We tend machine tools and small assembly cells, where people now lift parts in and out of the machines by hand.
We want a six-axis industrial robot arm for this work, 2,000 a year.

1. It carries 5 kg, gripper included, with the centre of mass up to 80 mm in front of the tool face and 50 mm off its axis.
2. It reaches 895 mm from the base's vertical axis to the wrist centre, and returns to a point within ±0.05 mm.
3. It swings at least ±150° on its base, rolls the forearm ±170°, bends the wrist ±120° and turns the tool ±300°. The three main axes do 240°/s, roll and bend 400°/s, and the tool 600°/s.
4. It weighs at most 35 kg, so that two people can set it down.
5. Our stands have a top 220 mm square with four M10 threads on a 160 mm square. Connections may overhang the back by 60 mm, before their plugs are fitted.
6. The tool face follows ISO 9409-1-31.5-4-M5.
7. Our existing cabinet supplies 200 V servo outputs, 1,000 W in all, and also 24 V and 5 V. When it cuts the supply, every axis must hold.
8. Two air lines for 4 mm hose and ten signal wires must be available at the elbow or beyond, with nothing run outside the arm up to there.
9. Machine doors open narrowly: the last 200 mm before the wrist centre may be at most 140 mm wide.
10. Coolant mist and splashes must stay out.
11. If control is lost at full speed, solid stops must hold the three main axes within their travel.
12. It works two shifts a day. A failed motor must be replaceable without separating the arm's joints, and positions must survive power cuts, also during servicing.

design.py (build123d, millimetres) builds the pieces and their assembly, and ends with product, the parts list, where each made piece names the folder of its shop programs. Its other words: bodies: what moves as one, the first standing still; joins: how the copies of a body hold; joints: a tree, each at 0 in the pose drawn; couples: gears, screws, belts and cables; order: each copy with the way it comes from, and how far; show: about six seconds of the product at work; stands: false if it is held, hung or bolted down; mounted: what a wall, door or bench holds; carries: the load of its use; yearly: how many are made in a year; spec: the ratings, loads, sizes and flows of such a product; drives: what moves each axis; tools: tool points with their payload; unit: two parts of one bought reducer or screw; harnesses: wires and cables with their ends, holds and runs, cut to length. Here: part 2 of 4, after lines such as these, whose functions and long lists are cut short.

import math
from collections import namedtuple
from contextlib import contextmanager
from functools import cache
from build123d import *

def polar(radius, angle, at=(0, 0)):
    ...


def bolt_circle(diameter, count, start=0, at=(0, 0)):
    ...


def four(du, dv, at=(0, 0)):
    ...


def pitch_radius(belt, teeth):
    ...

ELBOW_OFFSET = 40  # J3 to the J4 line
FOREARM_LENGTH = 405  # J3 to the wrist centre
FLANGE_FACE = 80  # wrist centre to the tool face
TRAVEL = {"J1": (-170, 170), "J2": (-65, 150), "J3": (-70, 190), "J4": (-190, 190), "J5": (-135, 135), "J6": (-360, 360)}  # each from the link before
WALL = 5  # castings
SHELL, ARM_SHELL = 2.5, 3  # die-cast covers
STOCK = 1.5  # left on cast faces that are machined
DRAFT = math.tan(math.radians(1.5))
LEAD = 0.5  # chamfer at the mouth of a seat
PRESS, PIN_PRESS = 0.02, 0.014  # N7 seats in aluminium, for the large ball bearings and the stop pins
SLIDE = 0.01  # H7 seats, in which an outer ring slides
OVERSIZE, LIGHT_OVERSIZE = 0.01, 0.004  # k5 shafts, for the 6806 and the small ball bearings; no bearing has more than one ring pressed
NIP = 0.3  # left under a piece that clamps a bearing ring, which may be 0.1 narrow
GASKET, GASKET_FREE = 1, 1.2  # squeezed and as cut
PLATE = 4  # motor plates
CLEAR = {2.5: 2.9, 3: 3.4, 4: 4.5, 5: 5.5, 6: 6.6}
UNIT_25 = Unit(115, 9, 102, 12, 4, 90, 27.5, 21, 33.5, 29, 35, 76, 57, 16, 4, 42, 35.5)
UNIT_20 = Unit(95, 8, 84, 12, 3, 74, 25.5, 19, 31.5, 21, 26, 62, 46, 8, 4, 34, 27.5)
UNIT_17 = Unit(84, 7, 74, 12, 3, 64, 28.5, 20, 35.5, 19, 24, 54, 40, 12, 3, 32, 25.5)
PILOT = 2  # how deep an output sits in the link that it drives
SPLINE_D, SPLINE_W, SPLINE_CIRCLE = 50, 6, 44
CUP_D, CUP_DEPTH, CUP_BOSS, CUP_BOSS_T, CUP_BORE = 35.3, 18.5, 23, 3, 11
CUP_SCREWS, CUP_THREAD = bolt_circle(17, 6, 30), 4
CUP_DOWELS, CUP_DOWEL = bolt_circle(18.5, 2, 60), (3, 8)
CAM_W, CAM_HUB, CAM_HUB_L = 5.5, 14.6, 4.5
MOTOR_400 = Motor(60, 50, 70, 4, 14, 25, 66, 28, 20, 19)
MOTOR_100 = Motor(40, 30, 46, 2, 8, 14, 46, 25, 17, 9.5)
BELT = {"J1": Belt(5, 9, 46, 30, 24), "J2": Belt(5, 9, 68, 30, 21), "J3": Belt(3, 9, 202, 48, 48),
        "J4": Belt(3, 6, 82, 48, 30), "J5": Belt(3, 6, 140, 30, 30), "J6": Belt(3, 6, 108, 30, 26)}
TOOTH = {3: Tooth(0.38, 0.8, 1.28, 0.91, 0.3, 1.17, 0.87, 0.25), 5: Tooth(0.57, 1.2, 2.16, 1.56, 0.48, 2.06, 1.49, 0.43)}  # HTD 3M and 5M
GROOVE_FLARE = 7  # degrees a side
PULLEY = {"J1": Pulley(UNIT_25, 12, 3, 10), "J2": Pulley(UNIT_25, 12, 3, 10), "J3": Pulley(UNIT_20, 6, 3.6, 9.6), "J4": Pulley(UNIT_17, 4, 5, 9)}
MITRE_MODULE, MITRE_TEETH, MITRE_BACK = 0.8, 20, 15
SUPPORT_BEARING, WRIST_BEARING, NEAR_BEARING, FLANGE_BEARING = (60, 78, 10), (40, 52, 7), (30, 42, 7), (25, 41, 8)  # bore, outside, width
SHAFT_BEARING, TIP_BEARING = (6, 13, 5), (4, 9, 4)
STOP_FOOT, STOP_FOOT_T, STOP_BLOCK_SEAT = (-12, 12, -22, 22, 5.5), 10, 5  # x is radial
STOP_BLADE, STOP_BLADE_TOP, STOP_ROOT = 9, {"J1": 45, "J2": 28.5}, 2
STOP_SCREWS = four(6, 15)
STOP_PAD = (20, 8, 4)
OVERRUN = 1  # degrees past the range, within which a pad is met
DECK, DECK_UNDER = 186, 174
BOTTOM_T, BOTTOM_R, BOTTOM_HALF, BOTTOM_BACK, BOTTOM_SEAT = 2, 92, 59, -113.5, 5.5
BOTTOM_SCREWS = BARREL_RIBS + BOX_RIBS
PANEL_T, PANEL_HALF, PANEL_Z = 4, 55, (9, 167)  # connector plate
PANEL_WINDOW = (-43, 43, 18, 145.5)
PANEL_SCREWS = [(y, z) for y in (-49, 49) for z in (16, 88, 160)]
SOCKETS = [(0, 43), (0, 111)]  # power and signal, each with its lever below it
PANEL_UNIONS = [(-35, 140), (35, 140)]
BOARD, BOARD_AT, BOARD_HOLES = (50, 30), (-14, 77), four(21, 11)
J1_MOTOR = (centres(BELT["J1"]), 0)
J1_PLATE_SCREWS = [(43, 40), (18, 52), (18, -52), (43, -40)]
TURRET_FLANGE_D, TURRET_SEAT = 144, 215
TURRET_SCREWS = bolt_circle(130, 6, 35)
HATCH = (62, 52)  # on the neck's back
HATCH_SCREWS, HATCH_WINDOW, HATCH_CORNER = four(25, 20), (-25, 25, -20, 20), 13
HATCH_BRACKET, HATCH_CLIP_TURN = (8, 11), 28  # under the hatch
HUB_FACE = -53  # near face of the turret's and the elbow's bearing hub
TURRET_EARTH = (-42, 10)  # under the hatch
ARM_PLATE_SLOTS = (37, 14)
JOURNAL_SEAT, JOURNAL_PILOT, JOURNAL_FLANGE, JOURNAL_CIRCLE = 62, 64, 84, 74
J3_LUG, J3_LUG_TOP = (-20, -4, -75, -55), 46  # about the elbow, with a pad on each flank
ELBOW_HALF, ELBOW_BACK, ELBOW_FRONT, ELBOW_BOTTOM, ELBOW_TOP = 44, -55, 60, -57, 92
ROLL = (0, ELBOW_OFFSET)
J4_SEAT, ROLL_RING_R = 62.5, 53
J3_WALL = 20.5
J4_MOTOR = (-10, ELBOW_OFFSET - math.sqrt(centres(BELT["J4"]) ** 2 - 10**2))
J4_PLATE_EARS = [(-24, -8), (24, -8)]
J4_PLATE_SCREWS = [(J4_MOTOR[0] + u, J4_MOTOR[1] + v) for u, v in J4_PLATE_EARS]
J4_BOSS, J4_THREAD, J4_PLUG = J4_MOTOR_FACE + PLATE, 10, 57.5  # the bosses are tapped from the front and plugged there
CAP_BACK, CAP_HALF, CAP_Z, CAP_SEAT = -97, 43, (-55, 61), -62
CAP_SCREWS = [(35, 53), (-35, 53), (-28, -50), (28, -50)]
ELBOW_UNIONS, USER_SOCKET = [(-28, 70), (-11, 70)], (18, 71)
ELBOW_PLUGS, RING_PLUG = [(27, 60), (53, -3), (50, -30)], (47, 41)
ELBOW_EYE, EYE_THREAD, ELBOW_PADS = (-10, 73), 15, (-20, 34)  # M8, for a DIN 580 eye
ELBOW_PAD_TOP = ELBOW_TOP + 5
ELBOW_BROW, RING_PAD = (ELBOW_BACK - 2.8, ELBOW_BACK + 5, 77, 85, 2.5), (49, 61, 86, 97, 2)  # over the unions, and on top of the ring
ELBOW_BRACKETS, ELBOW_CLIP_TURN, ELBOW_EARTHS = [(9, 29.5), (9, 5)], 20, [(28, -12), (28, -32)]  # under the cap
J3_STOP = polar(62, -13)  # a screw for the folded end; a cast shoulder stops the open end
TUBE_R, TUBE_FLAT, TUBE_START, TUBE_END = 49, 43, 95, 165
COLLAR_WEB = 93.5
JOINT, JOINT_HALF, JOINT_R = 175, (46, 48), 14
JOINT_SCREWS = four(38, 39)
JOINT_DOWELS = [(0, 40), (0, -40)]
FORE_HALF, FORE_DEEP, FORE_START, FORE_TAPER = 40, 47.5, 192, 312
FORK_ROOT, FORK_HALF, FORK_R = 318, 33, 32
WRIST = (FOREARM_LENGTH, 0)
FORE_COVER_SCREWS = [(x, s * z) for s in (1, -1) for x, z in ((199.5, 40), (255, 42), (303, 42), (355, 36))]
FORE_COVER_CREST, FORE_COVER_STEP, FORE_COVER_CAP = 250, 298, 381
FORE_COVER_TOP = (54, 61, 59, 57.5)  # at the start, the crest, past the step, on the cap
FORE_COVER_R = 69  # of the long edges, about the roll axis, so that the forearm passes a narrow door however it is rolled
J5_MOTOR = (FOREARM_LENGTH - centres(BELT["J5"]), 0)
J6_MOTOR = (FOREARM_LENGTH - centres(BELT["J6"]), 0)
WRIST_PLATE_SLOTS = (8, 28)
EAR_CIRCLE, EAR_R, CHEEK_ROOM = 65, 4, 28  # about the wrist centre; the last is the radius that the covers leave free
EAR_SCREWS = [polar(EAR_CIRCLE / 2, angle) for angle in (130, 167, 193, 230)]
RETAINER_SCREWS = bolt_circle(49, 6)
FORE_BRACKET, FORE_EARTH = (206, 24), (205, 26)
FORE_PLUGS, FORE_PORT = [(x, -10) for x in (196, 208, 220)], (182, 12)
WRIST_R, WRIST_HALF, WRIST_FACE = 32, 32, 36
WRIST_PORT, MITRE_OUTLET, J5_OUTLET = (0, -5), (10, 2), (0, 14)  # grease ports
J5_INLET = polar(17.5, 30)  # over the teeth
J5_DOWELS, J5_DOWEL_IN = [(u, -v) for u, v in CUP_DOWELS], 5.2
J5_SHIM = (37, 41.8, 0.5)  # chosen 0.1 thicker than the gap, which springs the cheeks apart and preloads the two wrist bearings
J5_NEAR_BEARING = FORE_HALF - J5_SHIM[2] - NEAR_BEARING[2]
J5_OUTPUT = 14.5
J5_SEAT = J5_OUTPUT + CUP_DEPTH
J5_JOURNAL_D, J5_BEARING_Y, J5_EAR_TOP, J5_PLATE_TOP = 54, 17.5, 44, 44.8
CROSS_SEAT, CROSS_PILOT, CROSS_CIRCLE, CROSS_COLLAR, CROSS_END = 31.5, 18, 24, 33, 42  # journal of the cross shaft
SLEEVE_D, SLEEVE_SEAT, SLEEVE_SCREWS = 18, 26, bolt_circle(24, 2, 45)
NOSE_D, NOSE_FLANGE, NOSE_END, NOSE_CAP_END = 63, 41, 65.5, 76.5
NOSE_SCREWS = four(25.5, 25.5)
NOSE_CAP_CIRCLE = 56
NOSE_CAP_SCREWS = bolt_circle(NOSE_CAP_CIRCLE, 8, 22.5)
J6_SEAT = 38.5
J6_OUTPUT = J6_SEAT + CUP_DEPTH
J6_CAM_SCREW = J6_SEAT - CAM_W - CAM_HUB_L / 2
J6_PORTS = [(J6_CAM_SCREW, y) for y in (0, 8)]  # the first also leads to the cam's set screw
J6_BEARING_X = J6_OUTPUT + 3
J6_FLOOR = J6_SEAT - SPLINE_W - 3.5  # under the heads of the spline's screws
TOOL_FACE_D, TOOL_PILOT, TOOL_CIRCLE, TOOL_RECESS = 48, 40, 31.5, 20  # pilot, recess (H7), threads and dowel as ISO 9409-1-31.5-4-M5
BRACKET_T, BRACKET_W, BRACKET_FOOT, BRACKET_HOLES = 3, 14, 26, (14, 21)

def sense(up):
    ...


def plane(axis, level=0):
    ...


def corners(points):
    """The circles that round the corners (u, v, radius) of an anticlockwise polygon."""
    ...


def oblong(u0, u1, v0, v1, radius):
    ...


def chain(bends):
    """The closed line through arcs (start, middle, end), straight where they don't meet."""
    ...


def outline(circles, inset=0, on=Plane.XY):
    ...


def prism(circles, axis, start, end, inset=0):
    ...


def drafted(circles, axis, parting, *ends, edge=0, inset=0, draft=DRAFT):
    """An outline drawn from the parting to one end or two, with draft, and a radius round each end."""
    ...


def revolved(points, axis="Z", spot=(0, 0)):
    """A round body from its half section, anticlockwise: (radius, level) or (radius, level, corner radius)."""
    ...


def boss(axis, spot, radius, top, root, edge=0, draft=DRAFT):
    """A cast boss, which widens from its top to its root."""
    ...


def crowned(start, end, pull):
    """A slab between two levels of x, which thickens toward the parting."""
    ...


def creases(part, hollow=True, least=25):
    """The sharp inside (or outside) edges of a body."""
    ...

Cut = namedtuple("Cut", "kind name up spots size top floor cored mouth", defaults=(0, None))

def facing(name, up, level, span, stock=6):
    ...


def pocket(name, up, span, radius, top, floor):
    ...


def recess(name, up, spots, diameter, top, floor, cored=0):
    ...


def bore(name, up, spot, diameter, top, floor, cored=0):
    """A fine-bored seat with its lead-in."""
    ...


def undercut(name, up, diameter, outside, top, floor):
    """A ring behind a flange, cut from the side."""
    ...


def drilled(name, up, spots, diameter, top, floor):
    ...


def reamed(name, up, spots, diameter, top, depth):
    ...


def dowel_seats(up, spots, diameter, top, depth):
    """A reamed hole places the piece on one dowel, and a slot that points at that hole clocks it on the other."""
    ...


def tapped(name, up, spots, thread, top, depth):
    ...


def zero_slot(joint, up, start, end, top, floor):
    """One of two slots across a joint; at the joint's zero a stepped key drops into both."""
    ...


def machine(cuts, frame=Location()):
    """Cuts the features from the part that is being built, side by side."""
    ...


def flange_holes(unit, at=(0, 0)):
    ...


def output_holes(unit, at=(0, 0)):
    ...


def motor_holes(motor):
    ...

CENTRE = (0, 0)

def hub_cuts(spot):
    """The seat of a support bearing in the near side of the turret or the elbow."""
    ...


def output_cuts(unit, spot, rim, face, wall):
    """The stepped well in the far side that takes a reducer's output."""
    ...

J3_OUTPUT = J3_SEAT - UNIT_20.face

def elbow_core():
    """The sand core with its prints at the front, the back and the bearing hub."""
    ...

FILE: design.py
@cache
def elbow_casting():
    side = [(-90, ELBOW_BOTTOM, 10), (26, ELBOW_BOTTOM, 26), (ELBOW_FRONT, -37, 9), (ELBOW_FRONT, ELBOW_TOP, 16), (-28, ELBOW_TOP, 60), (-90, 66, 10)]
    back = [(ELBOW_BACK - 2.5, 0, 0), (ELBOW_BACK - 1, -60, 0), (100, -60, 0), (100, 60, 0), (ELBOW_BACK - 1, 60, 0)]
    with BuildPart() as elbow:
        add(drafted(corners(side), "Y", 0, -ELBOW_HALF, ELBOW_HALF, edge=7))
        add(prism(corners(back), "Z", -100, 100), mode=Mode.INTERSECT)
        add(revolved([(0, 38), (ROLL_RING_R, 41, 3), (ROLL_RING_R, J4_SEAT + 4), (0, J4_SEAT + 4)], "X", ROLL) & Pos(0, *ROLL) * crowned(0, J4_SEAT + 1, "Y"))
        add([drafted(oblong(x - 7, x + 7, 80, ELBOW_PAD_TOP, 3), "Y", 0, -36, 36, edge=2) for x in ELBOW_PADS])  # for the user's valves
        add(drafted(oblong(43, ELBOW_FRONT - 1.5, -36.5, 84, 5), "Y", 0, -ELBOW_HALF - 2, edge=2))
        add([drafted(oblong(*span), "Y", 0, -half, half, edge=1) for span, half in ((ELBOW_BROW, 36), (RING_PAD, 10))])
        add(boss("Y", CENTRE, 46, HUB_FACE - STOCK, -30))
        add(boss("Y", CENTRE, 53, -HUB_FACE + STOCK, 30))
        add(boss("Y", J3_STOP, 8, ELBOW_HALF + 1.5, 0))
        face = J3_LUG[0] - STOP_PAD[2]  # of the shoulder that meets the lug's pad at J3's open end
        add(drafted(oblong(face - 14, face, *J3_LUG[2:], 2), "Y", ELBOW_HALF - 4, ROLL_RING_R - 0.5, edge=1).rotate(Axis.Y, TRAVEL["J3"][1] + OVERRUN))
        add(revolved([(0, J3_OUTPUT + STOCK), (28, J3_OUTPUT + STOCK), (36, J3_OUTPUT + 4), (37.5, J3_OUTPUT + 8.5), (46.5, J3_OUTPUT + 8.5, 2), (47.2, 56), (0, 56)], "Y"), mode=Mode.SUBTRACT)
        add(elbow_core(), mode=Mode.SUBTRACT)
    return elbow.part


ELBOW_CUTS = [
    recess("far rim", "+Y", [CENTRE], 110, 3 - HUB_FACE, -HUB_FACE),
    *output_cuts(UNIT_20, CENTRE, -HUB_FACE, J3_OUTPUT, J3_WALL),
    recess("seat of the stop screw", "+Y", [J3_STOP], 17, ELBOW_HALF + 2, ELBOW_HALF + 0.5),
    tapped("stop screw", "+Y", [J3_STOP], 8, ELBOW_HALF + 0.5, 18),
    zero_slot("J3", "+Y", (-54.5, 0), (-53, 0), 1 - HUB_FACE, ELBOW_HALF + 2),
    *hub_cuts(CENTRE),
    tapped("lifting eye", "-Y", [ELBOW_EYE], 8, -ELBOW_HALF, EYE_THREAD + 2.5),
    tapped("threads for the user's fittings", "-Y", ELBOW_PLUGS, 4, -ELBOW_HALF - 2, 8.2),
    tapped("thread in the ring", "-Y", [RING_PLUG], 4, -ROLL_RING_R, 8),
    recess("J4 reducer face", "+X", [ROLL], 2 * ROLL_RING_R + 2, J4_SEAT + 8, J4_SEAT, 56),
    bore("J4 reducer seat", "+X", ROLL, UNIT_17.body, J4_SEAT, J4_SEAT - UNIT_17.depth - 1, 36),
    tapped("J4 reducer screws", "+X", flange_holes(UNIT_17, ROLL), 3, J4_SEAT, 8),
    recess("room for the J4 pulley", "+X", [ROLL], 52, J4_SEAT - UNIT_17.depth - 1, 20, 36),
    drilled("ways to the motor bosses", "+X", J4_PLATE_SCREWS, 5, ELBOW_FRONT, J4_BOSS + J4_THREAD),
    tapped("plugs of those ways", "+X", J4_PLATE_SCREWS, 6, ELBOW_FRONT, 10.5),
    tapped("motor plate screws", "+X", J4_PLATE_SCREWS, 4, J4_BOSS + J4_THREAD, J4_THREAD + 1.6),
    zero_slot("J4", "+X", (51, ELBOW_OFFSET), (54, ELBOW_OFFSET), J4_SEAT + 1, J4_SEAT - 6),
    facing("cap face", "-X", ELBOW_BACK, (-50, 50, -62, 90)),
    pocket("motor window", "-X", (-38.7, 18.7, -45.5, 46), 5.5, ELBOW_BACK, -43),
    recess("motor bosses", "-X", J4_PLATE_SCREWS, 9, J4_BOSS - 2, J4_BOSS),
    tapped("cable bracket screws", "-X", [(y + h, z) for y, z in ELBOW_BRACKETS for h in BRACKET_HOLES], 3, ELBOW_BACK, 8.5),
    tapped("earth screws", "-X", ELBOW_EARTHS, 4, ELBOW_BACK, 9.5),
    tapped("cap screws", "-X", CAP_SCREWS, 4, ELBOW_BACK, 12),
    tapped("air unions", "-X", ELBOW_UNIONS, 10, ELBOW_BACK, 11),
    tapped("user socket", "-X", [USER_SOCKET], 10, ELBOW_BACK, 11),
]


def make_elbow_housing():
    with BuildPart() as elbow:
        add(elbow_casting())
        machine(ELBOW_CUTS)
    return elbow.part


CAP_RIM = ELBOW_BACK - GASKET


def cap_body(inset):
    side = [(CAP_BACK, -42, 16), (-30, CAP_Z[0] - 9, 11), (-30, CAP_Z[1] + 3, 11), (CAP_BACK, CAP_Z[1] - 4, 36)]
    plan = [(-100, -CAP_HALF + 4 + inset, 0), (CAP_RIM + 0.5 + inset, -CAP_HALF + inset, 0), (CAP_RIM + 0.5 + inset, CAP_HALF - inset, 0), (-100, CAP_HALF - 4 - inset, 0)]
    with BuildPart() as body:
        add(prism(corners(side), "Y", -50, 50, inset))
        add(prism(corners(plan), "Z", -80, 80), mode=Mode.INTERSECT)
        fillet([e for e in creases(body, False) if e.center().X < CAP_RIM - 0.1], 7 - inset)
    return body.part


@cache
def cap_casting():
    with BuildPart() as room:
        add(cap_body(SHELL))
        add([drafted([(y, z, 6), (y, 1.4 * z, 6)], "X", CAP_RIM + 4, CAP_BACK, draft=-DRAFT) for y, z in CAP_SCREWS], mode=Mode.SUBTRACT)
    with BuildPart() as cap:
        add(cap_body(0))
        add(room.part, mode=Mode.SUBTRACT)
        add([drafted([(y, z, 4), (y, 1.4 * z, 4)], "X", CAP_SEAT, CAP_BACK - 1, draft=-DRAFT) for y, z in CAP_SCREWS], mode=Mode.SUBTRACT)
    return cap.part


CAP_CUTS = [facing("rim", "+X", CAP_RIM, (-48, 48, -60, 66), 1), drilled("screws", "+X", CAP_SCREWS, CLEAR[4], CAP_RIM, CAP_SEAT - 0.5)]


def make_elbow_cap():
    with BuildPart() as cap:
        add(cap_casting())
        machine(CAP_CUTS)
    return cap.part


# ================================================================ Roll collar and forearm
J4_OUTPUT = J4_SEAT + UNIT_17.face


def joint_flange(start, end, pull):
    """The square flange between collar and forearm; its sides and faces are crowned for draft."""
    y, z = JOINT_HALF
    section = [(y, -z, JOINT_R), (y + 1.2, 0, 200), (y, z, JOINT_R), (0, z + 1.2, 200), (-y, z, JOINT_R), (-y - 1.2, 0, 200), (-y, -z, JOINT_R), (0, -z - 1.2, 200)]
    with BuildPart() as flange:
        add(prism(corners(section), "X", start - 3, end + 3))
        add(crowned(start, end, pull), mode=Mode.INTERSECT)
    return flange.part


@cache
def collar_core():
    """The sand core, with a print at each end."""
    with BuildPart() as core:
        add(revolved([(0, 42), (41, 42), (41, 72, 2), (31.5, 72), (31.5, 79, 2), (7, 79), (7, COLLAR_WEB + 1), (38, COLLAR_WEB + 1, 4), (TUBE_R - WALL, 104, 6),
                      (TUBE_R - WALL, TUBE_END - 4, 6), (33, TUBE_END + 1, 3), (33, 200), (0, 200)], "X"))
        add([prism(oblong(COLLAR_WEB - 5, JOINT, *sorted((s * (TUBE_FLAT - WALL), s * 60)), 0), "Z", -60, 60) for s in (1, -1)], mode=Mode.SUBTRACT)
    return core.part


@cache
def collar_casting():
    flat = [(TUBE_START, TUBE_FLAT, 4), (JOINT + 5, TUBE_FLAT, 0), (JOINT + 5, 60, 0), (TUBE_START - 12, 60, 0)]
    with BuildPart() as collar:
        add(revolved([(0, J4_SEAT - 3), (51, J4_SEAT - 3), (51, 70, 6), (46, 82, 12), (46, TUBE_START - 5, 4), (TUBE_R, TUBE_START + 1, 4), (TUBE_R, TUBE_END + 3), (0, TUBE_END + 3)], "X"))
        add(crowned(J4_SEAT - 0.5, JOINT, "Y"), mode=Mode.INTERSECT)
        add([prism(corners(flat), "Z", -60, 60).rotate(Axis.X, turn) for turn in (0, 180)], mode=Mode.SUBTRACT)
        add(joint_flange(TUBE_END - 1, JOINT + 1, "Y"))
        add(collar_core(), mode=Mode.SUBTRACT)
    return collar.part


COLLAR_CUTS = [
    facing("joint face", "+X", JOINT, (-54, 54, -54, 54)),
    recess("seat of the output screws", "+X", [CENTRE], 50, COLLAR_WEB + 2, COLLAR_WEB),
    undercut("seat of the joint screws", "+X", 2 * TUBE_R + 1, 126, TUBE_END, TUBE_END - 4),
    drilled("joint screws", "+X", JOINT_SCREWS, CLEAR[5], JOINT, TUBE_END - 1),
    reamed("dowels", "+X", JOINT_DOWELS, 5, JOINT, 8),
    tapped("cable tube screws", "+X", bolt_circle(26, 2), 3, COLLAR_WEB, 7),
    Cut("chamfer", "cable tube seat", "+X", [CENTRE], UNIT_17.bore - 1, COLLAR_WEB, COLLAR_WEB - 2, mouth=LEAD),  # clears the tube's root radius
    facing("skirt", "-X", J4_SEAT + 1, (-54, 54, -54, 54)),
    recess("room for the reducer flange", "-X", [CENTRE], UNIT_17.flange + 2, J4_SEAT + 1, J4_SEAT + 11, 58),
    recess("room for the reducer body", "-X", [CENTRE], UNIT_17.body + 3, J4_SEAT + 9, J4_OUTPUT - PILOT),
    bore("output pilot", "-X", CENTRE, UNIT_17.output, J4_OUTPUT - PILOT, J4_OUTPUT),
    recess("room for the hollow shaft", "-X", [CENTRE], UNIT_17.shaft + 3, J4_OUTPUT, J4_OUTPUT + 2),
    bore("cable tube seat", "-X", CENTRE, UNIT_17.bore - 1, J4_OUTPUT + 2, COLLAR_WEB + 1),
    drilled("output screws", "-X", output_holes(UNIT_17), CLEAR[3], J4_OUTPUT, COLLAR_WEB + 0.5),
    zero_slot("J4", "-X", (51, 0), (53, 0), J4_SEAT, J4_SEAT + 7),
]


def make_roll_collar():
    with BuildPart() as collar:
        add(collar_casting())
        machine(COLLAR_CUTS)
    return collar.part


def fore_outline(start):
    """The forearm from the side: parallel, then tapering to the round end of the fork."""
    taper = math.asin((FORE_DEEP - FORK_R) / (FOREARM_LENGTH - FORE_TAPER))
    tip = (FOREARM_LENGTH + FORK_R / math.sin(taper), 0, FORK_R)
    knee = tip[0] - FORE_DEEP / math.tan(taper)
    return corners([(start, -FORE_DEEP, 9), (knee, -FORE_DEEP, 150), tip, (knee, FORE_DEEP, 150), (start, FORE_DEEP, 9)])


@cache
def forearm_core():
    """The sand core with its prints at the back and in the two motor windows."""
    with BuildPart() as core:
        add(drafted(oblong(JOINT + 12, FORK_ROOT - WALL, 7 - FORE_HALF, FORE_HALF - 7, 7), "Z", 0, WALL - FORE_DEEP, FORE_DEEP - WALL, edge=5))
        add(boss("X", CENTRE, 28, JOINT - 22, JOINT + 20, draft=0))
        add([boss("Y", J5_MOTOR, 18, 62, 0, draft=0), boss("Y", J6_MOTOR, 18, -62, 0, draft=0)])
    return core.part


@cache
def forearm_casting():
    wide = FORE_HALF + 1
    section = [(wide, -50, 0), (wide + 50 * DRAFT, 0, 0), (wide, 50, 0), (-wide, 50, 0), (-wide - 50 * DRAFT, 0, 0), (-wide, -50, 0)]
    with BuildPart() as forearm:
        add(prism(fore_outline(JOINT + 2), "Y", -50, 50))
        add(prism(corners(section), "X", FORE_START - 2, 450), mode=Mode.INTERSECT)
        add(drafted(oblong(FORK_ROOT, 470, -FORK_HALF, FORK_HALF, 8), "Z", 0, -50, 50, draft=-DRAFT), mode=Mode.SUBTRACT)
        add(joint_flange(JOINT - 1, FORE_START - 1.6, "Z"))
        add(forearm_core(), mode=Mode.SUBTRACT)
    return forearm.part


def at_wrist(spots):
    return [(FOREARM_LENGTH + u, v) for u, v in spots]


def cheek_cuts(up, motor, tail, diameter, bearing_screws):
    """One side of the forearm: a motor's seat, a window for the other motor's tail, and the bore on the J5 axis."""
    face, inside = sense(up) * FORE_HALF, sense(up) * (FORE_HALF - 11)
    return [facing("cover face", up, face, (FORE_START, 444, -54, 54), 4),
            pocket("motor window", up, (motor[0] - 22.5, motor[0] + 22.5, -22, 22), 4.5, face, inside),
            pocket("window for the plugs", up, (tail[0] - 24, tail[0] + 24, -22, 35), 4.5, face, inside),
            bore("wrist seat", up, WRIST, diameter, face, sense(up) * (FORK_HALF - 1)),
            tapped("motor plate screws", up, four(*WRIST_PLATE_SLOTS, motor), 4, face, 10),
            tapped("cover screws", up, FORE_COVER_SCREWS, 3, face, 8),
            tapped("bearing screws", up, at_wrist(bearing_screws), 3, face, 8)]


FOREARM_CUTS = [
    *cheek_cuts("+Y", J5_MOTOR, J6_MOTOR, J5_JOURNAL_D, EAR_SCREWS),
    pocket("window for the cable bracket", "+Y", (FORE_BRACKET[0] - 9, FORE_BRACKET[0] + 9, FORE_BRACKET[1] - 2 * BRACKET_T - 2, 35), 4.5, FORE_HALF, FORE_HALF - 11),
    tapped("cable bracket screws", "+Y", [(FORE_BRACKET[0], FORE_BRACKET[1] - h) for h in BRACKET_HOLES], 3, FORE_HALF, 9),
    *cheek_cuts("-Y", J6_MOTOR, J5_MOTOR, NEAR_BEARING[1] + SLIDE, RETAINER_SCREWS),
    tapped("earth screw", "-Y", [FORE_EARTH], 4, -FORE_HALF, 9.5),
    facing("joint face", "-X", JOINT, (-54, 54, -54, 54)),
    tapped("joint screws", "-X", JOINT_SCREWS, 5, JOINT, 11.5),
    *dowel_seats("-X", JOINT_DOWELS, 5, JOINT, 9),
    recess("seat of the drain plug", "-Z", [FORE_PORT], 10, -JOINT_HALF[1] - 2, -JOINT_HALF[1]),
    tapped("drain plug", "-Z", [FORE_PORT], 5, -JOINT_HALF[1], 7),
    drilled("drain", "-Z", [FORE_PORT], CLEAR[3], -JOINT_HALF[1], -23),
    zero_slot("J5", "-Z", (FOREARM_LENGTH, FORK_HALF - 1), (FOREARM_LENGTH, FORE_HALF - 3.5), -FORK_R - 2, 2 - WRIST_R),
    tapped("threads for the user's fittings", "-Z", FORE_PLUGS, 4, -FORE_DEEP, 7),
]


def make_forearm():
    with BuildPart() as forearm:
        add(forearm_casting())
        machine(FOREARM_CUTS)
    return forearm.part


FORE_COVER_RIM = FORE_HALF + GASKET
FORE_COVER_SEAT = FORE_COVER_RIM + 5


def fore_cover_facet(start_top, top, stop, edge, inset):
    rim = FORE_COVER_RIM - 0.5
    roof = [(180, 30, 0), (460, 30, 0), (460, top - inset, 0), (FORE_COVER_CREST, top - inset, 20), (180, start_top - inset - 1, 0)]
    with BuildPart() as facet:
        add(drafted(fore_outline(FORE_START + 1), "Y", rim, 66, inset=inset, draft=3 * DRAFT))
        add(prism(corners(roof), "Z", -60, 60), mode=Mode.INTERSECT)
        fillet([e for e in creases(facet, False) if e.center().Y > rim + 1], edge - inset)
        split(bisect_by=Plane((stop - inset, top, 0), z_dir=(-1, -0.2, 0)))
    return facet.part


def fore_cover_body(inset):
    """A ramp up to the crest over the motors, a step down to the belt run, and a round cap over the pulley, chamfered above and below."""
    low, crest, run, cap = FORE_COVER_TOP
    chamfers = [(20, -44, 3), (cap - 15, -44, 3), (cap + 3, -14, 3), (cap + 3, 14, 3), (cap - 15, 44, 3), (20, 44, 3)]
    with BuildPart() as body:
        add(fore_cover_facet(low, crest, FORE_COVER_STEP, 5, inset))
        add(fore_cover_facet(low - 3, run, FORE_COVER_CAP, 5, inset))
        add(fore_cover_facet(low - 3, cap, 450, 9, inset) & prism(corners(chamfers), "X", 180, 460, inset))
        add(prism([(*CENTRE, FORE_COVER_R)], "X", 180, 460, inset), mode=Mode.INTERSECT)  # rounds off the long edges
    return body.part


@cache
def fore_cover_casting():
    with BuildPart() as room:
        add(fore_cover_body(SHELL))
        add([drafted([(x, z, 5), (x, 1.4 * z, 5)], "Y", 39, 64, draft=-2 * DRAFT) for x, z in FORE_COVER_SCREWS], mode=Mode.SUBTRACT)
    with BuildPart() as cover:
        add(fore_cover_body(0))
        add(room.part, mode=Mode.SUBTRACT)
        add([drafted([(x, z, 3.3), (x, 1.4 * z, 3.3)], "Y", FORE_COVER_SEAT, 64, draft=-2 * DRAFT) for x, z in FORE_COVER_SCREWS], mode=Mode.SUBTRACT)
    return cover.part


FORE_COVER_CUTS = [facing("rim", "-Y", FORE_COVER_RIM, (188, 442, -52, 52), 1),
                   drilled("screws", "-Y", FORE_COVER_SCREWS, CLEAR[3], FORE_COVER_RIM, FORE_COVER_SEAT + 0.5)]


def make_forearm_cover():
    with BuildPart() as cover:
        add(fore_cover_casting())
        machine(FORE_COVER_CUTS)
    return cover.part


# ================================================================ Wrist housing
@cache
def wrist_casting():
    front = WRIST_FACE + 2.5 - 4
    with BuildPart() as wrist:
        add(drafted([(0, 0, WRIST_R), (front, 4 - WRIST_R, 4), (front, WRIST_R - 4, 4)], "Y", 0, -WRIST_HALF, WRIST_HALF, edge=2.5))
        add(boss("Y", CENTRE, 22, -CROSS_SEAT - STOCK, 0))
        add(boss("Y", CENTRE, 22, J5_OUTPUT + STOCK, WRIST_HALF + 1, 3), mode=Mode.SUBTRACT)
        add(boss("Y", CENTRE, CROSS_PILOT / 2 - 2, -4, -WRIST_HALF - 2, 3), mode=Mode.SUBTRACT)
    return wrist.part


WRIST_CUTS = [
    recess("room for the journal", "+Y", [CENTRE], J5_JOURNAL_D + 1.2, WRIST_HALF + 1, J5_BEARING_Y + WRIST_BEARING[2], 40),
    recess("seat of the cup", "+Y", [CENTRE], 48, J5_BEARING_Y + WRIST_BEARING[2], J5_OUTPUT),
    bore("bearing seat", "+Y", CENTRE, WRIST_BEARING[1] - PRESS, J5_BEARING_Y + WRIST_BEARING[2], J5_BEARING_Y, 48),
    bore("pilot of the cup", "+Y", CENTRE, CUP_BORE, J5_OUTPUT, J5_OUTPUT - 3),
    tapped("cup screws", "+Y", CUP_SCREWS, CUP_THREAD, J5_OUTPUT, 10.5),
    *dowel_seats("+Y", J5_DOWELS, CUP_DOWEL[0], J5_OUTPUT, J5_DOWEL_IN),  # the slot is radial, so its flanks stand against the cup's torque
    recess("journal face", "-Y", [CENTRE], NEAR_BEARING[1] + 4, -WRIST_HALF - 1, -CROSS_SEAT),
    bore("journal seat", "-Y", CENTRE, CROSS_PILOT, -CROSS_SEAT, -2),
    tapped("journal screws", "-Y", bolt_circle(CROSS_CIRCLE, 4, 45), 3, -CROSS_SEAT, 9),
    facing("nose face", "+X", WRIST_FACE, (-36, 36, -36, 36)),
    bore("seat of the circular spline", "+X", CENTRE, SPLINE_D, WRIST_FACE, J6_FLOOR),
    recess("sleeve face", "+X", [CENTRE], 32, J6_FLOOR, SLEEVE_SEAT),
    bore("sleeve seat", "+X", CENTRE, SLEEVE_D, SLEEVE_SEAT, 3),
    tapped("sleeve screws", "+X", SLEEVE_SCREWS, 3, SLEEVE_SEAT, 8),
    tapped("nose screws", "+X", NOSE_SCREWS, 3, WRIST_FACE, 8),
    recess("seat of the grease plug", "+Z", [WRIST_PORT], 10, WRIST_R + 1, WRIST_R - 0.5),
    tapped("grease plug", "+Z", [WRIST_PORT], 5, WRIST_R - 0.5, 7),
    drilled("grease ways of the mitre gears", "+Z", [WRIST_PORT, MITRE_OUTLET], 3.3, WRIST_R - 0.5, 7.5),
    drilled("grease way from the J5 cup", "+Z", [J5_OUTLET], 3.3, WRIST_R, 19),
    tapped("grease ports", "+Z", [MITRE_OUTLET, J5_OUTLET, *J6_PORTS], 4, WRIST_R, 11),
    zero_slot("J5", "+Y", (0, -WRIST_R - 1), (0, 0.3 - WRIST_R), WRIST_HALF + 1, WRIST_HALF - 6),
]


def make_wrist_housing():
    with BuildPart() as wrist:
        add(wrist_casting())
        machine(WRIST_CUTS)
    return wrist.part


# ================================================================ Turned pieces
# A section runs anticlockwise: (radius, z) or (radius, z, chamfer). z is the level along the link's axis that the piece lies on.
def chamfered(section):
    points = []
    for before, here, after in zip(section[-1:] + section[:-1], section, section[1:] + section[:1]):
        if len(here) == 2:
            points.append(here)
        else:
            points += [tuple(a + (b - a) * here[2] / math.dist(here[:2], other[:2]) for a, b in zip(here[:2], other)) for other in (before, after)]
    return points


def turned(section, cuts=()):
    with BuildPart() as piece:
        with BuildSketch(Plane.XZ):
            Polygon(*chamfered(section), align=None)
        revolve(axis=Axis.Z)
        if cuts:
            machine(cuts)
    return piece.part


SLIP = 0.01  # off the radius of a pilot or a journal, for a g6 fit in an H7 seat or an inner ring

J1_OUTPUT = DECK + UNIT_25.face
J1_TUBE_SEAT = UNIT_25.bore - 1
TURRET_FLANGE = [(J1_TUBE_SEAT / 2, J1_OUTPUT + 2), (18.5, J1_OUTPUT + 2), (18.5, J1_OUTPUT), (UNIT_25.output / 2, J1_OUTPUT), (UNIT_25.output / 2, J1_OUTPUT - PILOT, LEAD),
                 (TURRET_FLANGE_D / 2 - 0.06, J1_OUTPUT - PILOT, LEAD), (TURRET_FLANGE_D / 2 - 0.06, TURRET_SEAT, 1), (J1_TUBE_SEAT / 2, TURRET_SEAT, LEAD)]
TURRET_FLANGE_CUTS = [
    drilled("output screws", "+Z", output_holes(UNIT_25), CLEAR[4], TURRET_SEAT, J1_OUTPUT - 1),
    drilled("turret screws", "+Z", TURRET_SCREWS, CLEAR[5], TURRET_SEAT, J1_OUTPUT - 3),
    tapped("cable tube screws", "+Z", bolt_circle(42, 2), 3, TURRET_SEAT, 11.5),
    tapped("earth screw", "+Z", [TURRET_EARTH], 4, TURRET_SEAT, 12),
]


def make_turret_flange():
    return turned(TURRET_FLANGE, TURRET_FLANGE_CUTS)


LINER_FLANGE, LINER_WALL, LINER_TAPER = 2, 1.2, 0.01
LINER_ROOT = LINER_WALL / 2  # radius under the flange; the mouth is rounded with one wall more


def cable_tube(unit, screw_circle, length):
    """Section, with its corner radii, and holes of the liner that keeps the harness off a reducer's spinning shaft."""
    outer, flange = unit.bore / 2 - 0.6, screw_circle / 2 + 3.5
    tip, mouth = outer - LINER_TAPER * length, outer - LINER_WALL + LINER_TAPER * LINER_FLANGE
    return ([(mouth, LINER_FLANGE, LINER_ROOT + LINER_WALL), (tip - LINER_WALL, -length), (tip, -length, 0.3), (outer, 0, LINER_ROOT), (flange, 0), (flange, LINER_FLANGE, 0.3)],
            [drilled("screws", "+Z", bolt_circle(screw_circle, 2), CLEAR[3], LINER_FLANGE, -0.5)])


J1_TUBE, J4_TUBE = cable_tube(UNIT_25, 42, 79), cable_tube(UNIT_17, 26, 75)


def moulded(section, cuts):
    with BuildPart() as piece:
        add(revolved(section))
        machine(cuts)
    return piece.part


def make_j1_cable_tube():
    return moulded(*J1_TUBE)


def make_j4_cable_tube():
    return moulded(*J4_TUBE)


# A smooth dish over the heads of the J2 output screws, against which the harness loop leans; it seats on z = 0.
GUARD_D, GUARD_TOP, GUARD_T, GUARD_RIM, GUARD_SEAT = 71, 6, 1.6, 1.5, 2.5


def make_loop_guard():
    hole, rim, under = CLEAR[4] / 2, GUARD_D / 2, GUARD_TOP - GUARD_T
    return revolved([(hole, 0), (6, 0), (6.2, under, 0.5), (rim - 2.6, under, 1), (rim - GUARD_T, GUARD_RIM), (rim, GUARD_RIM), (rim - 0.05, GUARD_RIM + 1.5),
                     (rim - 1.4, GUARD_TOP, 2.6), (4.6, GUARD_TOP, 0.5), (4.4, GUARD_SEAT, 0.5), (hole + 0.1, GUARD_SEAT)])


JOURNAL_TIP = -HUB_FACE - SUPPORT_BEARING[2]
JOURNAL_SHOULDER = 0.5 - HUB_FACE  # clear of the inner ring, in which the journal slides, so that the reducer alone places the arm sideways
JOURNAL_R, WRIST_JOURNAL_R, NEAR_JOURNAL_R = SUPPORT_BEARING[0] / 2 - SLIP, WRIST_BEARING[0] / 2 - SLIP, (NEAR_BEARING[0] + OVERSIZE) / 2
SUPPORT_JOURNAL = [(27, JOURNAL_TIP, 1), (JOURNAL_R, JOURNAL_TIP, LEAD), (JOURNAL_R, JOURNAL_SHOULDER), (JOURNAL_PILOT / 2 - SLIP, JOURNAL_SHOULDER, LEAD),
                   (JOURNAL_PILOT / 2 - SLIP, JOURNAL_SEAT), (JOURNAL_FLANGE / 2, JOURNAL_SEAT, 0.3), (JOURNAL_FLANGE / 2, JOURNAL_SEAT + 3.5, LEAD), (27, JOURNAL_SEAT + 3.5, 3)]
SUPPORT_JOURNAL_CUTS = [drilled("screws", "+Z", bolt_circle(JOURNAL_CIRCLE, 6), CLEAR[4], JOURNAL_SEAT + 3.5, JOURNAL_SEAT - 0.5),
                        tapped("jacking screws", "+Z", bolt_circle(JOURNAL_CIRCLE, 2, 30), 4, JOURNAL_SEAT + 3.5, 5.5)]


def make_support_journal():
    return turned(SUPPORT_JOURNAL, SUPPORT_JOURNAL_CUTS)


J5_SHOULDER = J5_BEARING_Y + WRIST_BEARING[2]
EAR_BLANK = EAR_CIRCLE / 2 + EAR_R + 0.5
EAR_OUTLINE = [(*CENTRE, CHEEK_ROOM)] + [(u, v, EAR_R) for u, v in EAR_SCREWS]
BEND_JOURNAL = [(18.3, J5_BEARING_Y, 0.3), (WRIST_JOURNAL_R, J5_BEARING_Y, 0.4), (WRIST_JOURNAL_R, J5_SHOULDER), (21.7, J5_SHOULDER), (21.7, J5_SHOULDER + 1),
                (J5_JOURNAL_D / 2 - SLIP, J5_SHOULDER + 1, LEAD), (J5_JOURNAL_D / 2 - SLIP, FORE_HALF), (EAR_BLANK, FORE_HALF), (EAR_BLANK, J5_EAR_TOP),
                (SPLINE_D / 2, J5_EAR_TOP, LEAD), (SPLINE_D / 2, J5_SEAT), (18.3, J5_SEAT, 0.3)]
BEND_JOURNAL_CUTS = [tapped("spline screws", "+Z", bolt_circle(SPLINE_CIRCLE, 6), 3, J5_SEAT, 5.2),
                     drilled("ear screws", "+Z", EAR_SCREWS, CLEAR[3], J5_EAR_TOP, FORE_HALF - 0.5)]


def make_bend_journal():
    with BuildPart() as journal:
        add(turned(BEND_JOURNAL))
        extrude(outline(EAR_OUTLINE), amount=J5_PLATE_TOP, mode=Mode.INTERSECT)
        machine(BEND_JOURNAL_CUTS)
    return journal.part


# The plate and the circular spline under it are centred by one bore of the journal, the plate over 4.3 mm.
J5_SPLINE_TOP = J5_SEAT + SPLINE_W
J5_OUTER_BEARING = J5_SPLINE_TOP + 0.2
J5_PLATE_UNDER, J5_PLATE_LIP = J5_SPLINE_TOP + 0.6, J5_OUTER_BEARING + SHAFT_BEARING[2]
SHAFT_SEAT_R, CUP_ROOM = (SHAFT_BEARING[1] + SLIDE) / 2, 19
BEARING_PLATE = [(SHAFT_SEAT_R, J5_PLATE_UNDER, 0.3), (CUP_ROOM, J5_PLATE_UNDER), (CUP_ROOM, J5_SPLINE_TOP), (SPLINE_D / 2 - SLIP / 2, J5_SPLINE_TOP, 0.2), (SPLINE_D / 2 - SLIP / 2, J5_PLATE_TOP, 0.2),
                 (SHAFT_SEAT_R - 1, J5_PLATE_TOP), (SHAFT_SEAT_R - 1, J5_PLATE_LIP), (SHAFT_SEAT_R, J5_PLATE_LIP)]
BEARING_PLATE_CUTS = [drilled("spline screws", "+Z", bolt_circle(SPLINE_CIRCLE, 6), CLEAR[3], J5_PLATE_TOP, J5_SPLINE_TOP - 0.3),
                      tapped("grease inlet", "+Z", [J5_INLET], 3, J5_PLATE_TOP, 7)]


def make_bend_bearing_plate():
    return turned(BEARING_PLATE, BEARING_PLATE_CUTS)


def bearing_pair(inner, outer):
    """The bore, from its outer end inward, for two shaft bearings that sit against a land between them."""
    radius, width = SHAFT_SEAT_R, SHAFT_BEARING[2]
    return [(radius, outer, 0.3), (radius, outer - width), (radius - 1, outer - width), (radius - 1, inner + width), (radius, inner + width), (radius, inner, 0.3)]


CROSS_JOURNAL = [(CROSS_PILOT / 2 - SLIP, MITRE_BACK, LEAD), (CROSS_PILOT / 2 - SLIP, CROSS_SEAT), (CROSS_COLLAR / 2, CROSS_SEAT, 0.3), (CROSS_COLLAR / 2, J5_NEAR_BEARING), (NEAR_JOURNAL_R, J5_NEAR_BEARING),
                 (NEAR_JOURNAL_R, FORE_HALF, 0.3), (CROSS_PILOT / 2, FORE_HALF), (CROSS_PILOT / 2, CROSS_END, 0.3), *bearing_pair(MITRE_BACK, CROSS_END)]
CROSS_JOURNAL_CUTS = [drilled("screws", "+Z", bolt_circle(CROSS_CIRCLE, 4, 45), CLEAR[3], FORE_HALF, CROSS_SEAT - 0.5)]


def make_cross_journal():
    return turned(CROSS_JOURNAL, CROSS_JOURNAL_CUTS)


J6_CAM_HUB = J6_SEAT - CAM_W - CAM_HUB_L
SLEEVE_END = J6_CAM_HUB - 0.7
INPUT_SLEEVE = [(SLEEVE_D / 2 - SLIP, MITRE_BACK, LEAD), (SLEEVE_D / 2 - SLIP, SLEEVE_SEAT), (15.5, SLEEVE_SEAT, 0.2), (15.5, SLEEVE_END, 0.2), *bearing_pair(MITRE_BACK, SLEEVE_END)]
INPUT_SLEEVE_CUTS = [drilled("screws", "+Z", SLEEVE_SCREWS, CLEAR[3], SLEEVE_END, SLEEVE_SEAT - 0.5)]


def make_input_sleeve():
    return turned(INPUT_SLEEVE, INPUT_SLEEVE_CUTS)


WRIST_BELT_Y = FORE_HALF + MOTOR_100.belt
PULLEY_HALF = 4  # of the two pulleys without flanges, which stand flush with the ends of their shafts
PULLEY_IN, PULLEY_OUT = WRIST_BELT_Y - PULLEY_HALF, WRIST_BELT_Y + PULLEY_HALF
CUP_WASHER_TOP = J5_OUTPUT + CUP_BOSS_T + 2
TIP_BEARING_Y = CUP_WASHER_TOP - TIP_BEARING[2]
SHAFT_R, TIP_R, SHAFT_COLLAR = (SHAFT_BEARING[0] + LIGHT_OVERSIZE) / 2, (TIP_BEARING[0] + LIGHT_OVERSIZE) / 2, 4
FLAT_DEPTH, FLAT_LENGTH = 0.5, 4.4
MITRE_SCREW, J5_CAM_SCREW = MITRE_BACK - 3.2, J5_SEAT - CAM_HUB_L / 2


def collared(start, stop, end):
    """A wrist shaft's section from its collar on."""
    return [(SHAFT_R, start), (SHAFT_COLLAR, start), (SHAFT_COLLAR, stop), (SHAFT_R, stop), (SHAFT_R, end, 0.4), (0, end)]


def flats(**levels):
    """Where the set screws bear."""
    return [pocket(f"flat for the {name}", "+Y", (-6, 6, z - FLAT_LENGTH / 2, z + FLAT_LENGTH / 2), 2, SHAFT_R + 0.1, SHAFT_BEARING[0] / 2 - FLAT_DEPTH) for name, z in levels.items()]


BEND_SHAFT = [(0, TIP_BEARING_Y), (TIP_R, TIP_BEARING_Y, 0.3), (TIP_R, CUP_WASHER_TOP), (SHAFT_R, CUP_WASHER_TOP, 0.3), *collared(J5_SEAT + CAM_W, J5_OUTER_BEARING, PULLEY_OUT)]
CROSS_SHAFT = [(0, 7), (SHAFT_R, 7, 0.4), *collared(CROSS_END, PULLEY_IN, PULLEY_OUT)]
FLANGE_SHAFT = [(0, 7), (SHAFT_R, 7, 0.4), *collared(SLEEVE_END, J6_CAM_HUB, J6_SEAT)]
BEND_SHAFT_CUTS = flats(cam=J5_CAM_SCREW, pulley=WRIST_BELT_Y)
CROSS_SHAFT_CUTS = flats(gear=MITRE_SCREW, pulley=WRIST_BELT_Y)
FLANGE_SHAFT_CUTS = flats(gear=MITRE_SCREW, cam=J6_CAM_SCREW)


def make_bend_shaft():
    return turned(BEND_SHAFT, BEND_SHAFT_CUTS)


def make_cross_shaft():
    return turned(CROSS_SHAFT, CROSS_SHAFT_CUTS)


def make_flange_input_shaft():
    return turned(FLANGE_SHAFT, FLANGE_SHAFT_CUTS)


TIP_SEAT, TIP_FLOOR, CUP_WASHER_D = TIP_BEARING[1] + SLIDE, TIP_BEARING_Y - 0.2, 28  # the tip bearing floats
CUP_WASHER = [(3.75, J5_OUTPUT - 2.5, 0.2), (CUP_BORE / 2 - SLIP, J5_OUTPUT - 2.5, 0.4), (CUP_BORE / 2 - SLIP, J5_OUTPUT + CUP_BOSS_T), (CUP_WASHER_D / 2, J5_OUTPUT + CUP_BOSS_T, 0.3),
              (CUP_WASHER_D / 2, CUP_WASHER_TOP, 0.2), (TIP_SEAT / 2, CUP_WASHER_TOP, 0.3), (TIP_SEAT / 2, TIP_FLOOR), (3.75, TIP_FLOOR)]
CUP_WASHER_CUTS = [drilled("screws", "+Z", CUP_SCREWS, CLEAR[CUP_THREAD], CUP_WASHER_TOP, CUP_WASHER_TOP - 2.3)]


def make_cup_washer():
    return turned(CUP_WASHER, CUP_WASHER_CUTS)


FLANGE_SPIGOT = J6_BEARING_X + 3  # clamp ring and tool flange both centre in the bearing's bore
CLAMP_RING = [(0, J6_OUTPUT - 2.8), (CUP_BORE / 2 - SLIP, J6_OUTPUT - 2.8, 0.4), (CUP_BORE / 2 - SLIP, J6_OUTPUT), (CUP_BOSS / 2, J6_OUTPUT), (15, J6_OUTPUT + 0.6), (15, J6_BEARING_X),
              (FLANGE_BEARING[0] / 2 - SLIP / 2, J6_BEARING_X), (FLANGE_BEARING[0] / 2 - SLIP / 2, FLANGE_SPIGOT - NIP, 0.3), (0, FLANGE_SPIGOT - NIP)]
CLAMP_RING_CUTS = [drilled("screws", "-Z", CUP_SCREWS, CLEAR[CUP_THREAD], J6_OUTPUT, FLANGE_SPIGOT)]


def make_clamp_ring():
    return turned(CLAMP_RING, CLAMP_RING_CUTS)


J6_BEARING_END = J6_BEARING_X + FLANGE_BEARING[2]
NOSE_CORNER = 6
NOSE_COLLAR, NOSE_COLLAR_PLAY, NOSE_COLLAR_END = 48, 0.1, J6_BEARING_END - NIP  # it centres the seal cap
NOSE = [(SPLINE_D / 2, WRIST_FACE, LEAD), (43, WRIST_FACE), (43, NOSE_FLANGE), (NOSE_D / 2, NOSE_FLANGE), (NOSE_D / 2, NOSE_END, 0.3),
        ((NOSE_COLLAR - NOSE_COLLAR_PLAY) / 2, NOSE_END), ((NOSE_COLLAR - NOSE_COLLAR_PLAY) / 2, NOSE_COLLAR_END, 0.2), (FLANGE_BEARING[1] / 2, NOSE_COLLAR_END, LEAD),
        (FLANGE_BEARING[1] / 2, J6_BEARING_X), (18.7, J6_BEARING_X), (18.7, J6_SEAT, 0.3), (SPLINE_D / 2, J6_SEAT)]
NOSE_SQUARE = oblong(-WRIST_HALF, WRIST_HALF, -WRIST_R, WRIST_R, NOSE_CORNER)
NOSE_CUTS = [
    drilled("flange screws", "-Z", NOSE_SCREWS, CLEAR[3], WRIST_FACE, NOSE_FLANGE + 0.5),
    tapped("spline screws", "-Z", bolt_circle(SPLINE_CIRCLE, 6), 3, J6_SEAT, 7.5),
    tapped("cap screws", "+Z", NOSE_CAP_SCREWS, 2.5, NOSE_END, 8.5),
]


def make_wrist_nose():
    with BuildPart() as nose:
        add(turned(NOSE))
        extrude(outline(NOSE_SQUARE), amount=FLANGE_FACE, mode=Mode.INTERSECT)
        machine(NOSE_CUTS)
    return nose.part


SEAL, SEAL_X = (40, 47, 4), J6_BEARING_END + 3.7  # its lip runs 1.2 past the lead-in of the land
CAP_LIP, SEAL_END = J6_BEARING_END + 2.2, SEAL_X + SEAL[2]
NOSE_CAP_SEAT = NOSE_CAP_END - 2.7
SEAL_CAP = [(NOSE_COLLAR / 2, NOSE_END + NIP, 0.2), (NOSE_D / 2, NOSE_END + NIP, 0.3), (NOSE_D / 2, NOSE_CAP_END, 0.4), (TOOL_FACE_D / 2 + 0.5, NOSE_CAP_END), (TOOL_FACE_D / 2 + 0.5, SEAL_END),
            (SEAL[1] / 2, SEAL_END, LEAD), (SEAL[1] / 2, SEAL_X), (SEAL[0] / 2 + 0.5, SEAL_X), (SEAL[0] / 2 + 0.5, CAP_LIP, 1), (18.5, CAP_LIP), (18.5, J6_BEARING_END), (NOSE_COLLAR / 2, J6_BEARING_END)]
SEAL_CAP_CUTS = [recess("screw heads", "+Z", NOSE_CAP_SCREWS, 5, NOSE_CAP_END, NOSE_CAP_SEAT),
                 drilled("screws", "+Z", NOSE_CAP_SCREWS, CLEAR[2.5], NOSE_CAP_SEAT, NOSE_END),
                 reamed("J6 zero gauge", "+Z", [(0, NOSE_CAP_CIRCLE / 2)], 3, NOSE_CAP_END, 5)]  # its second pin goes into the tool dowel's hole


def make_seal_cap():
    return turned(SEAL_CAP, SEAL_CAP_CUTS)


TOOL_FLANGE = [(0, FLANGE_SPIGOT), (FLANGE_BEARING[0] / 2, FLANGE_SPIGOT, LEAD), (FLANGE_BEARING[0] / 2, J6_BEARING_END), (15, J6_BEARING_END), (15, CAP_LIP + 0.3),
               (SEAL[0] / 2, CAP_LIP + 0.3, 0.8), (SEAL[0] / 2, SEAL_END + 0.4), (TOOL_FACE_D / 2, SEAL_END + 0.4, 0.3), (TOOL_FACE_D / 2, FLANGE_FACE - 2.5, 0.3), (TOOL_PILOT / 2, FLANGE_FACE - 2.5),
               (TOOL_PILOT / 2, FLANGE_FACE, LEAD), (0, FLANGE_FACE)]
TOOL_FLANGE_CUTS = [
    bore("centre recess", "+Z", CENTRE, TOOL_RECESS, FLANGE_FACE, FLANGE_FACE - 6),
    tapped("tool screws", "+Z", bolt_circle(TOOL_CIRCLE, 4, 45), 5, FLANGE_FACE, 6.3),
    reamed("tool dowel", "+Z", [(0, TOOL_CIRCLE / 2)], 5, FLANGE_FACE, 6),
    tapped("cup screws", "-Z", CUP_SCREWS, CUP_THREAD, FLANGE_SPIGOT, 6.5),
]


def make_tool_flange():
    return turned(TOOL_FLANGE, TOOL_FLANGE_CUTS)


def pulley_blank(joint):
    """Section and holes of a reducer's pulley; the input end seats on z = 0."""
    (unit, web, cup, face), belt = PULLEY[joint], BELT[joint]
    tip, hub = pitch_radius(belt, belt.driven) - TOOTH[belt.pitch].land, unit.hub / 2
    rim = [(tip + 1.5, -cup, 0.3), (tip + 1.5, web - face), (tip, web - face)] if face < web else [(tip, -cup)]
    return ([(unit.bore / 2, 0), (hub, 0), (hub, -cup, LEAD), *rim, (tip, web), (unit.bore / 2, web, 0.3)],
            [drilled("screws", "+Z", bolt_circle(unit.hub_circle, 6), CLEAR[3], web, -0.3)])


def groove_arcs(belt, teeth, inset=0):
    """Tip, root and tip of the HTD groove on +x, anticlockwise; straight flanks flare between them."""
    tooth = TOOTH[belt.pitch]
    outside = pitch_radius(belt, teeth) - tooth.land
    root, tip = outside - tooth.depth + tooth.root, outside - tooth.tip
    corner = GROOVE_FLARE + math.degrees(math.asin((tooth.root + tooth.tip - polar(root, GROOVE_FLARE)[1]) / tip))
    flank = GROOVE_FLARE - 90
    leaving = [polar(tooth.tip - inset, angle, polar(tip, corner)) for angle in (flank, (flank + corner) / 2, corner)]
    return [[(x, -y) for x, y in leaving[::-1]], [polar(-tooth.root - inset, angle, (root, 0)) for angle in (-flank, 0, flank)], leaving]


def toothed_arcs(belt, teeth):
    """The grooves and lands all round a pulley."""
    form = [[(math.hypot(x, y), math.degrees(math.atan2(y, x))) for x, y in bend] for bend in groove_arcs(belt, teeth)]
    (outside, corner), pitch = form[-1][-1], 360 / teeth
    form.append([(outside, angle) for angle in (corner, pitch / 2, pitch - corner)])
    return [[polar(radius, angle + k * pitch) for radius, angle in bend] for k in range(teeth) for bend in form]


def make_reducer_pulley(joint):
    belt = BELT[joint]
    with BuildPart() as pulley:
        add(turned(*pulley_blank(joint)))
        with BuildSketch(plane("Z", PULLEY[joint].web)):
            Circle(pitch_radius(belt, belt.driven))
            add(Face(chain(toothed_arcs(belt, belt.driven))), mode=Mode.SUBTRACT)
        extrude(amount=-PULLEY[joint].face, mode=Mode.SUBTRACT)
    return pulley.part


def make_main_pulley():
    return make_reducer_pulley("J1")


def make_j3_pulley():
    return make_reducer_pulley("J3")


def make_j4_pulley():
    return make_reducer_pulley("J4")


# ================================================================ Milled pieces
STOP_BLOCK_CUTS = [recess("screw heads", "+Z", STOP_SCREWS, 9.5, STOP_FOOT_T, STOP_BLOCK_SEAT), drilled("screws", "+Z", STOP_SCREWS, CLEAR[5], STOP_BLOCK_SEAT, -0.5)]


def make_stop_block(joint):
    with BuildPart() as block:
        extrude(outline(oblong(*STOP_FOOT)), amount=STOP_FOOT_T)
        with BuildSketch():
            Rectangle(STOP_FOOT[1] - STOP_FOOT[0], STOP_BLADE)
        extrude(amount=STOP_BLADE_TOP[joint])
        fillet(creases(block), STOP_ROOT)
        machine(STOP_BLOCK_CUTS)
    return block.part


def make_j1_stop_block():
    return make_stop_block("J1")


def make_j2_stop_block():
    return make_stop_block("J2")


# ================================================================ Sheet pieces
# holes are (spot, diameter), threads (spot, size), windows outlines.
Flat = namedtuple("Flat", "thickness rim holes windows threads", defaults=((), ()))


def sized(spots, size):
    return [(spot, size) for spot in spots]


def slots(spots, width, travel=3, angle=0):
    return [[(*polar(end * travel / 2, angle, spot), width / 2) for end in (-1, 1)] for spot in spots]


def flat(sheet):
    with BuildPart() as piece:
        with BuildSketch():
            add(outline(sheet.rim))
            for window in sheet.windows:
                add(outline(window), mode=Mode.SUBTRACT)
            for spot, diameter in [*sheet.holes, *sheet.threads]:
                with Locations(spot):
                    Circle(diameter / 2, mode=Mode.SUBTRACT)
        extrude(amount=sheet.thickness)
    return piece.part


def motor_plate(motor, rim, windows=(), holes=(), threads=()):
    """The motor stands on the origin, and the slots run along the belt."""
    return Flat(PLATE, rim, [(CENTRE, motor.pilot + 0.4), *holes], windows, [*sized(motor_holes(motor), 4), *threads])


J1_SLOTS = [(x - J1_MOTOR[0], y) for x, y in J1_PLATE_SCREWS]
J1_PLATE = motor_plate(MOTOR_400, [(24, -25, 6), (24, 25, 6), (*J1_SLOTS[0], 8), (*J1_SLOTS[1], 8), (-62, 0, -31), (*J1_SLOTS[2], 8), (*J1_SLOTS[3], 8)], slots(J1_SLOTS, CLEAR[5]))
ARM_PLATE = motor_plate(MOTOR_400, oblong(-30, 30, -42.5, 42.5, 6), slots(four(*ARM_PLATE_SLOTS[::-1]), CLEAR[4]))
J4_PLATE_SIDE = [(16, -15.5, 5), *slots(J4_PLATE_EARS[1:], 8.6, angle=90)[0]]
J4_PLATE_GUARD = [(25, 2.5, -4), (14, 35, 5), (-J4_MOTOR[0], ELBOW_OFFSET - J4_MOTOR[1], -20), (-15, 62, 4), (-23, 62, 4)]  # it keeps the J3 cable loop off the belt
J4_PLATE = motor_plate(MOTOR_100, J4_PLATE_SIDE + J4_PLATE_GUARD + [(-u, v, radius) for u, v, radius in J4_PLATE_SIDE[::-1]], slots(J4_PLATE_EARS, CLEAR[4], angle=90))
WRIST_PLATE = motor_plate(MOTOR_100, oblong(-21, 21, -34, 34, 5), slots(four(*WRIST_PLATE_SLOTS), CLEAR[4]))
BOTTOM_WAIST = -math.sqrt((BOTTOM_R + 1.01) ** 2 - (BOTTOM_HALF + 1) ** 2)
BOTTOM_PLATE = Flat(BOTTOM_T, [(0, 0, BOTTOM_R), (BOTTOM_WAIST, BOTTOM_HALF + 1, -1), (BOTTOM_BACK + 9, BOTTOM_HALF - 9, 9), (BOTTOM_BACK + 9, 9 - BOTTOM_HALF, 9), (BOTTOM_WAIST, -BOTTOM_HALF - 1, -1)],
                    sized(BOTTOM_SCREWS, CLEAR[4]))
SOCKET_SCREWS, SOCKET_CUTOUT, INSERT_SCREWS = (35, 16), (24, 17.5), 57  # heavy-duty bulkhead housing, size 6 B; its insert is fitted from behind
BOARD_POSTS = [(BOARD_AT[0] + u, BOARD_AT[1] + v) for u, v in BOARD_HOLES]
CELL_D, CELL_L, CELL_CLIP, EARTH_SCREW = 14.5, 25, (28, 68), (0, 139)
PANEL_INSERT_SCREWS = [spot for centre in SOCKETS for spot in bolt_circle(INSERT_SCREWS, 2, 0, centre)]
PANEL_RIM = oblong(-PANEL_HALF, PANEL_HALF, *PANEL_Z, 5)
CONNECTOR_PLATE = Flat(PANEL_T, PANEL_RIM, sized(PANEL_SCREWS, CLEAR[4]),
                       [oblong(y - SOCKET_CUTOUT[0], y + SOCKET_CUTOUT[0], z - SOCKET_CUTOUT[1], z + SOCKET_CUTOUT[1], 3) for y, z in SOCKETS],
                       [(s, 4) for at in SOCKETS for s in four(*SOCKET_SCREWS, at)] + sized(PANEL_UNIONS, 10) + sized([*BOARD_POSTS, *PANEL_INSERT_SCREWS, CELL_CLIP], 3) + sized([EARTH_SCREW], 4))
PANEL_GASKET = Flat(GASKET_FREE, PANEL_RIM, sized(PANEL_SCREWS, CLEAR[4]), [oblong(*PANEL_WINDOW, 6.5)])
HATCH_PLATE = Flat(3, oblong(-HATCH[0] / 2, HATCH[0] / 2, -HATCH[1] / 2, HATCH[1] / 2, 6.5), sized(HATCH_SCREWS, CLEAR[3]),
                   threads=sized([(HATCH_BRACKET[0], HATCH_BRACKET[1] - h) for h in BRACKET_HOLES], 3))
HATCH_GASKET = HATCH_PLATE._replace(thickness=GASKET_FREE, windows=[oblong(*HATCH_WINDOW, HATCH_CORNER)], threads=())
RETAINER = Flat(2, [(*CENTRE, CHEEK_ROOM)], [(CENTRE, J5_SHIM[0] + 1), *sized(RETAINER_SCREWS, CLEAR[3])])


def make_j1_motor_plate():
    return flat(J1_PLATE)


def make_arm_motor_plate():
    return flat(ARM_PLATE)


def make_j4_motor_plate():
    return flat(J4_PLATE)


def make_wrist_motor_plate():
    return flat(WRIST_PLATE)


def make_bottom_plate():
    return flat(BOTTOM_PLATE)


def make_connector_plate():
    return flat(CONNECTOR_PLATE)


def make_connector_gasket():
    return flat(PANEL_GASKET)


def make_turret_hatch():
    return flat(HATCH_PLATE)


def make_hatch_gasket():
    return flat(HATCH_GASKET)


def make_bearing_retainer():
    return flat(RETAINER)
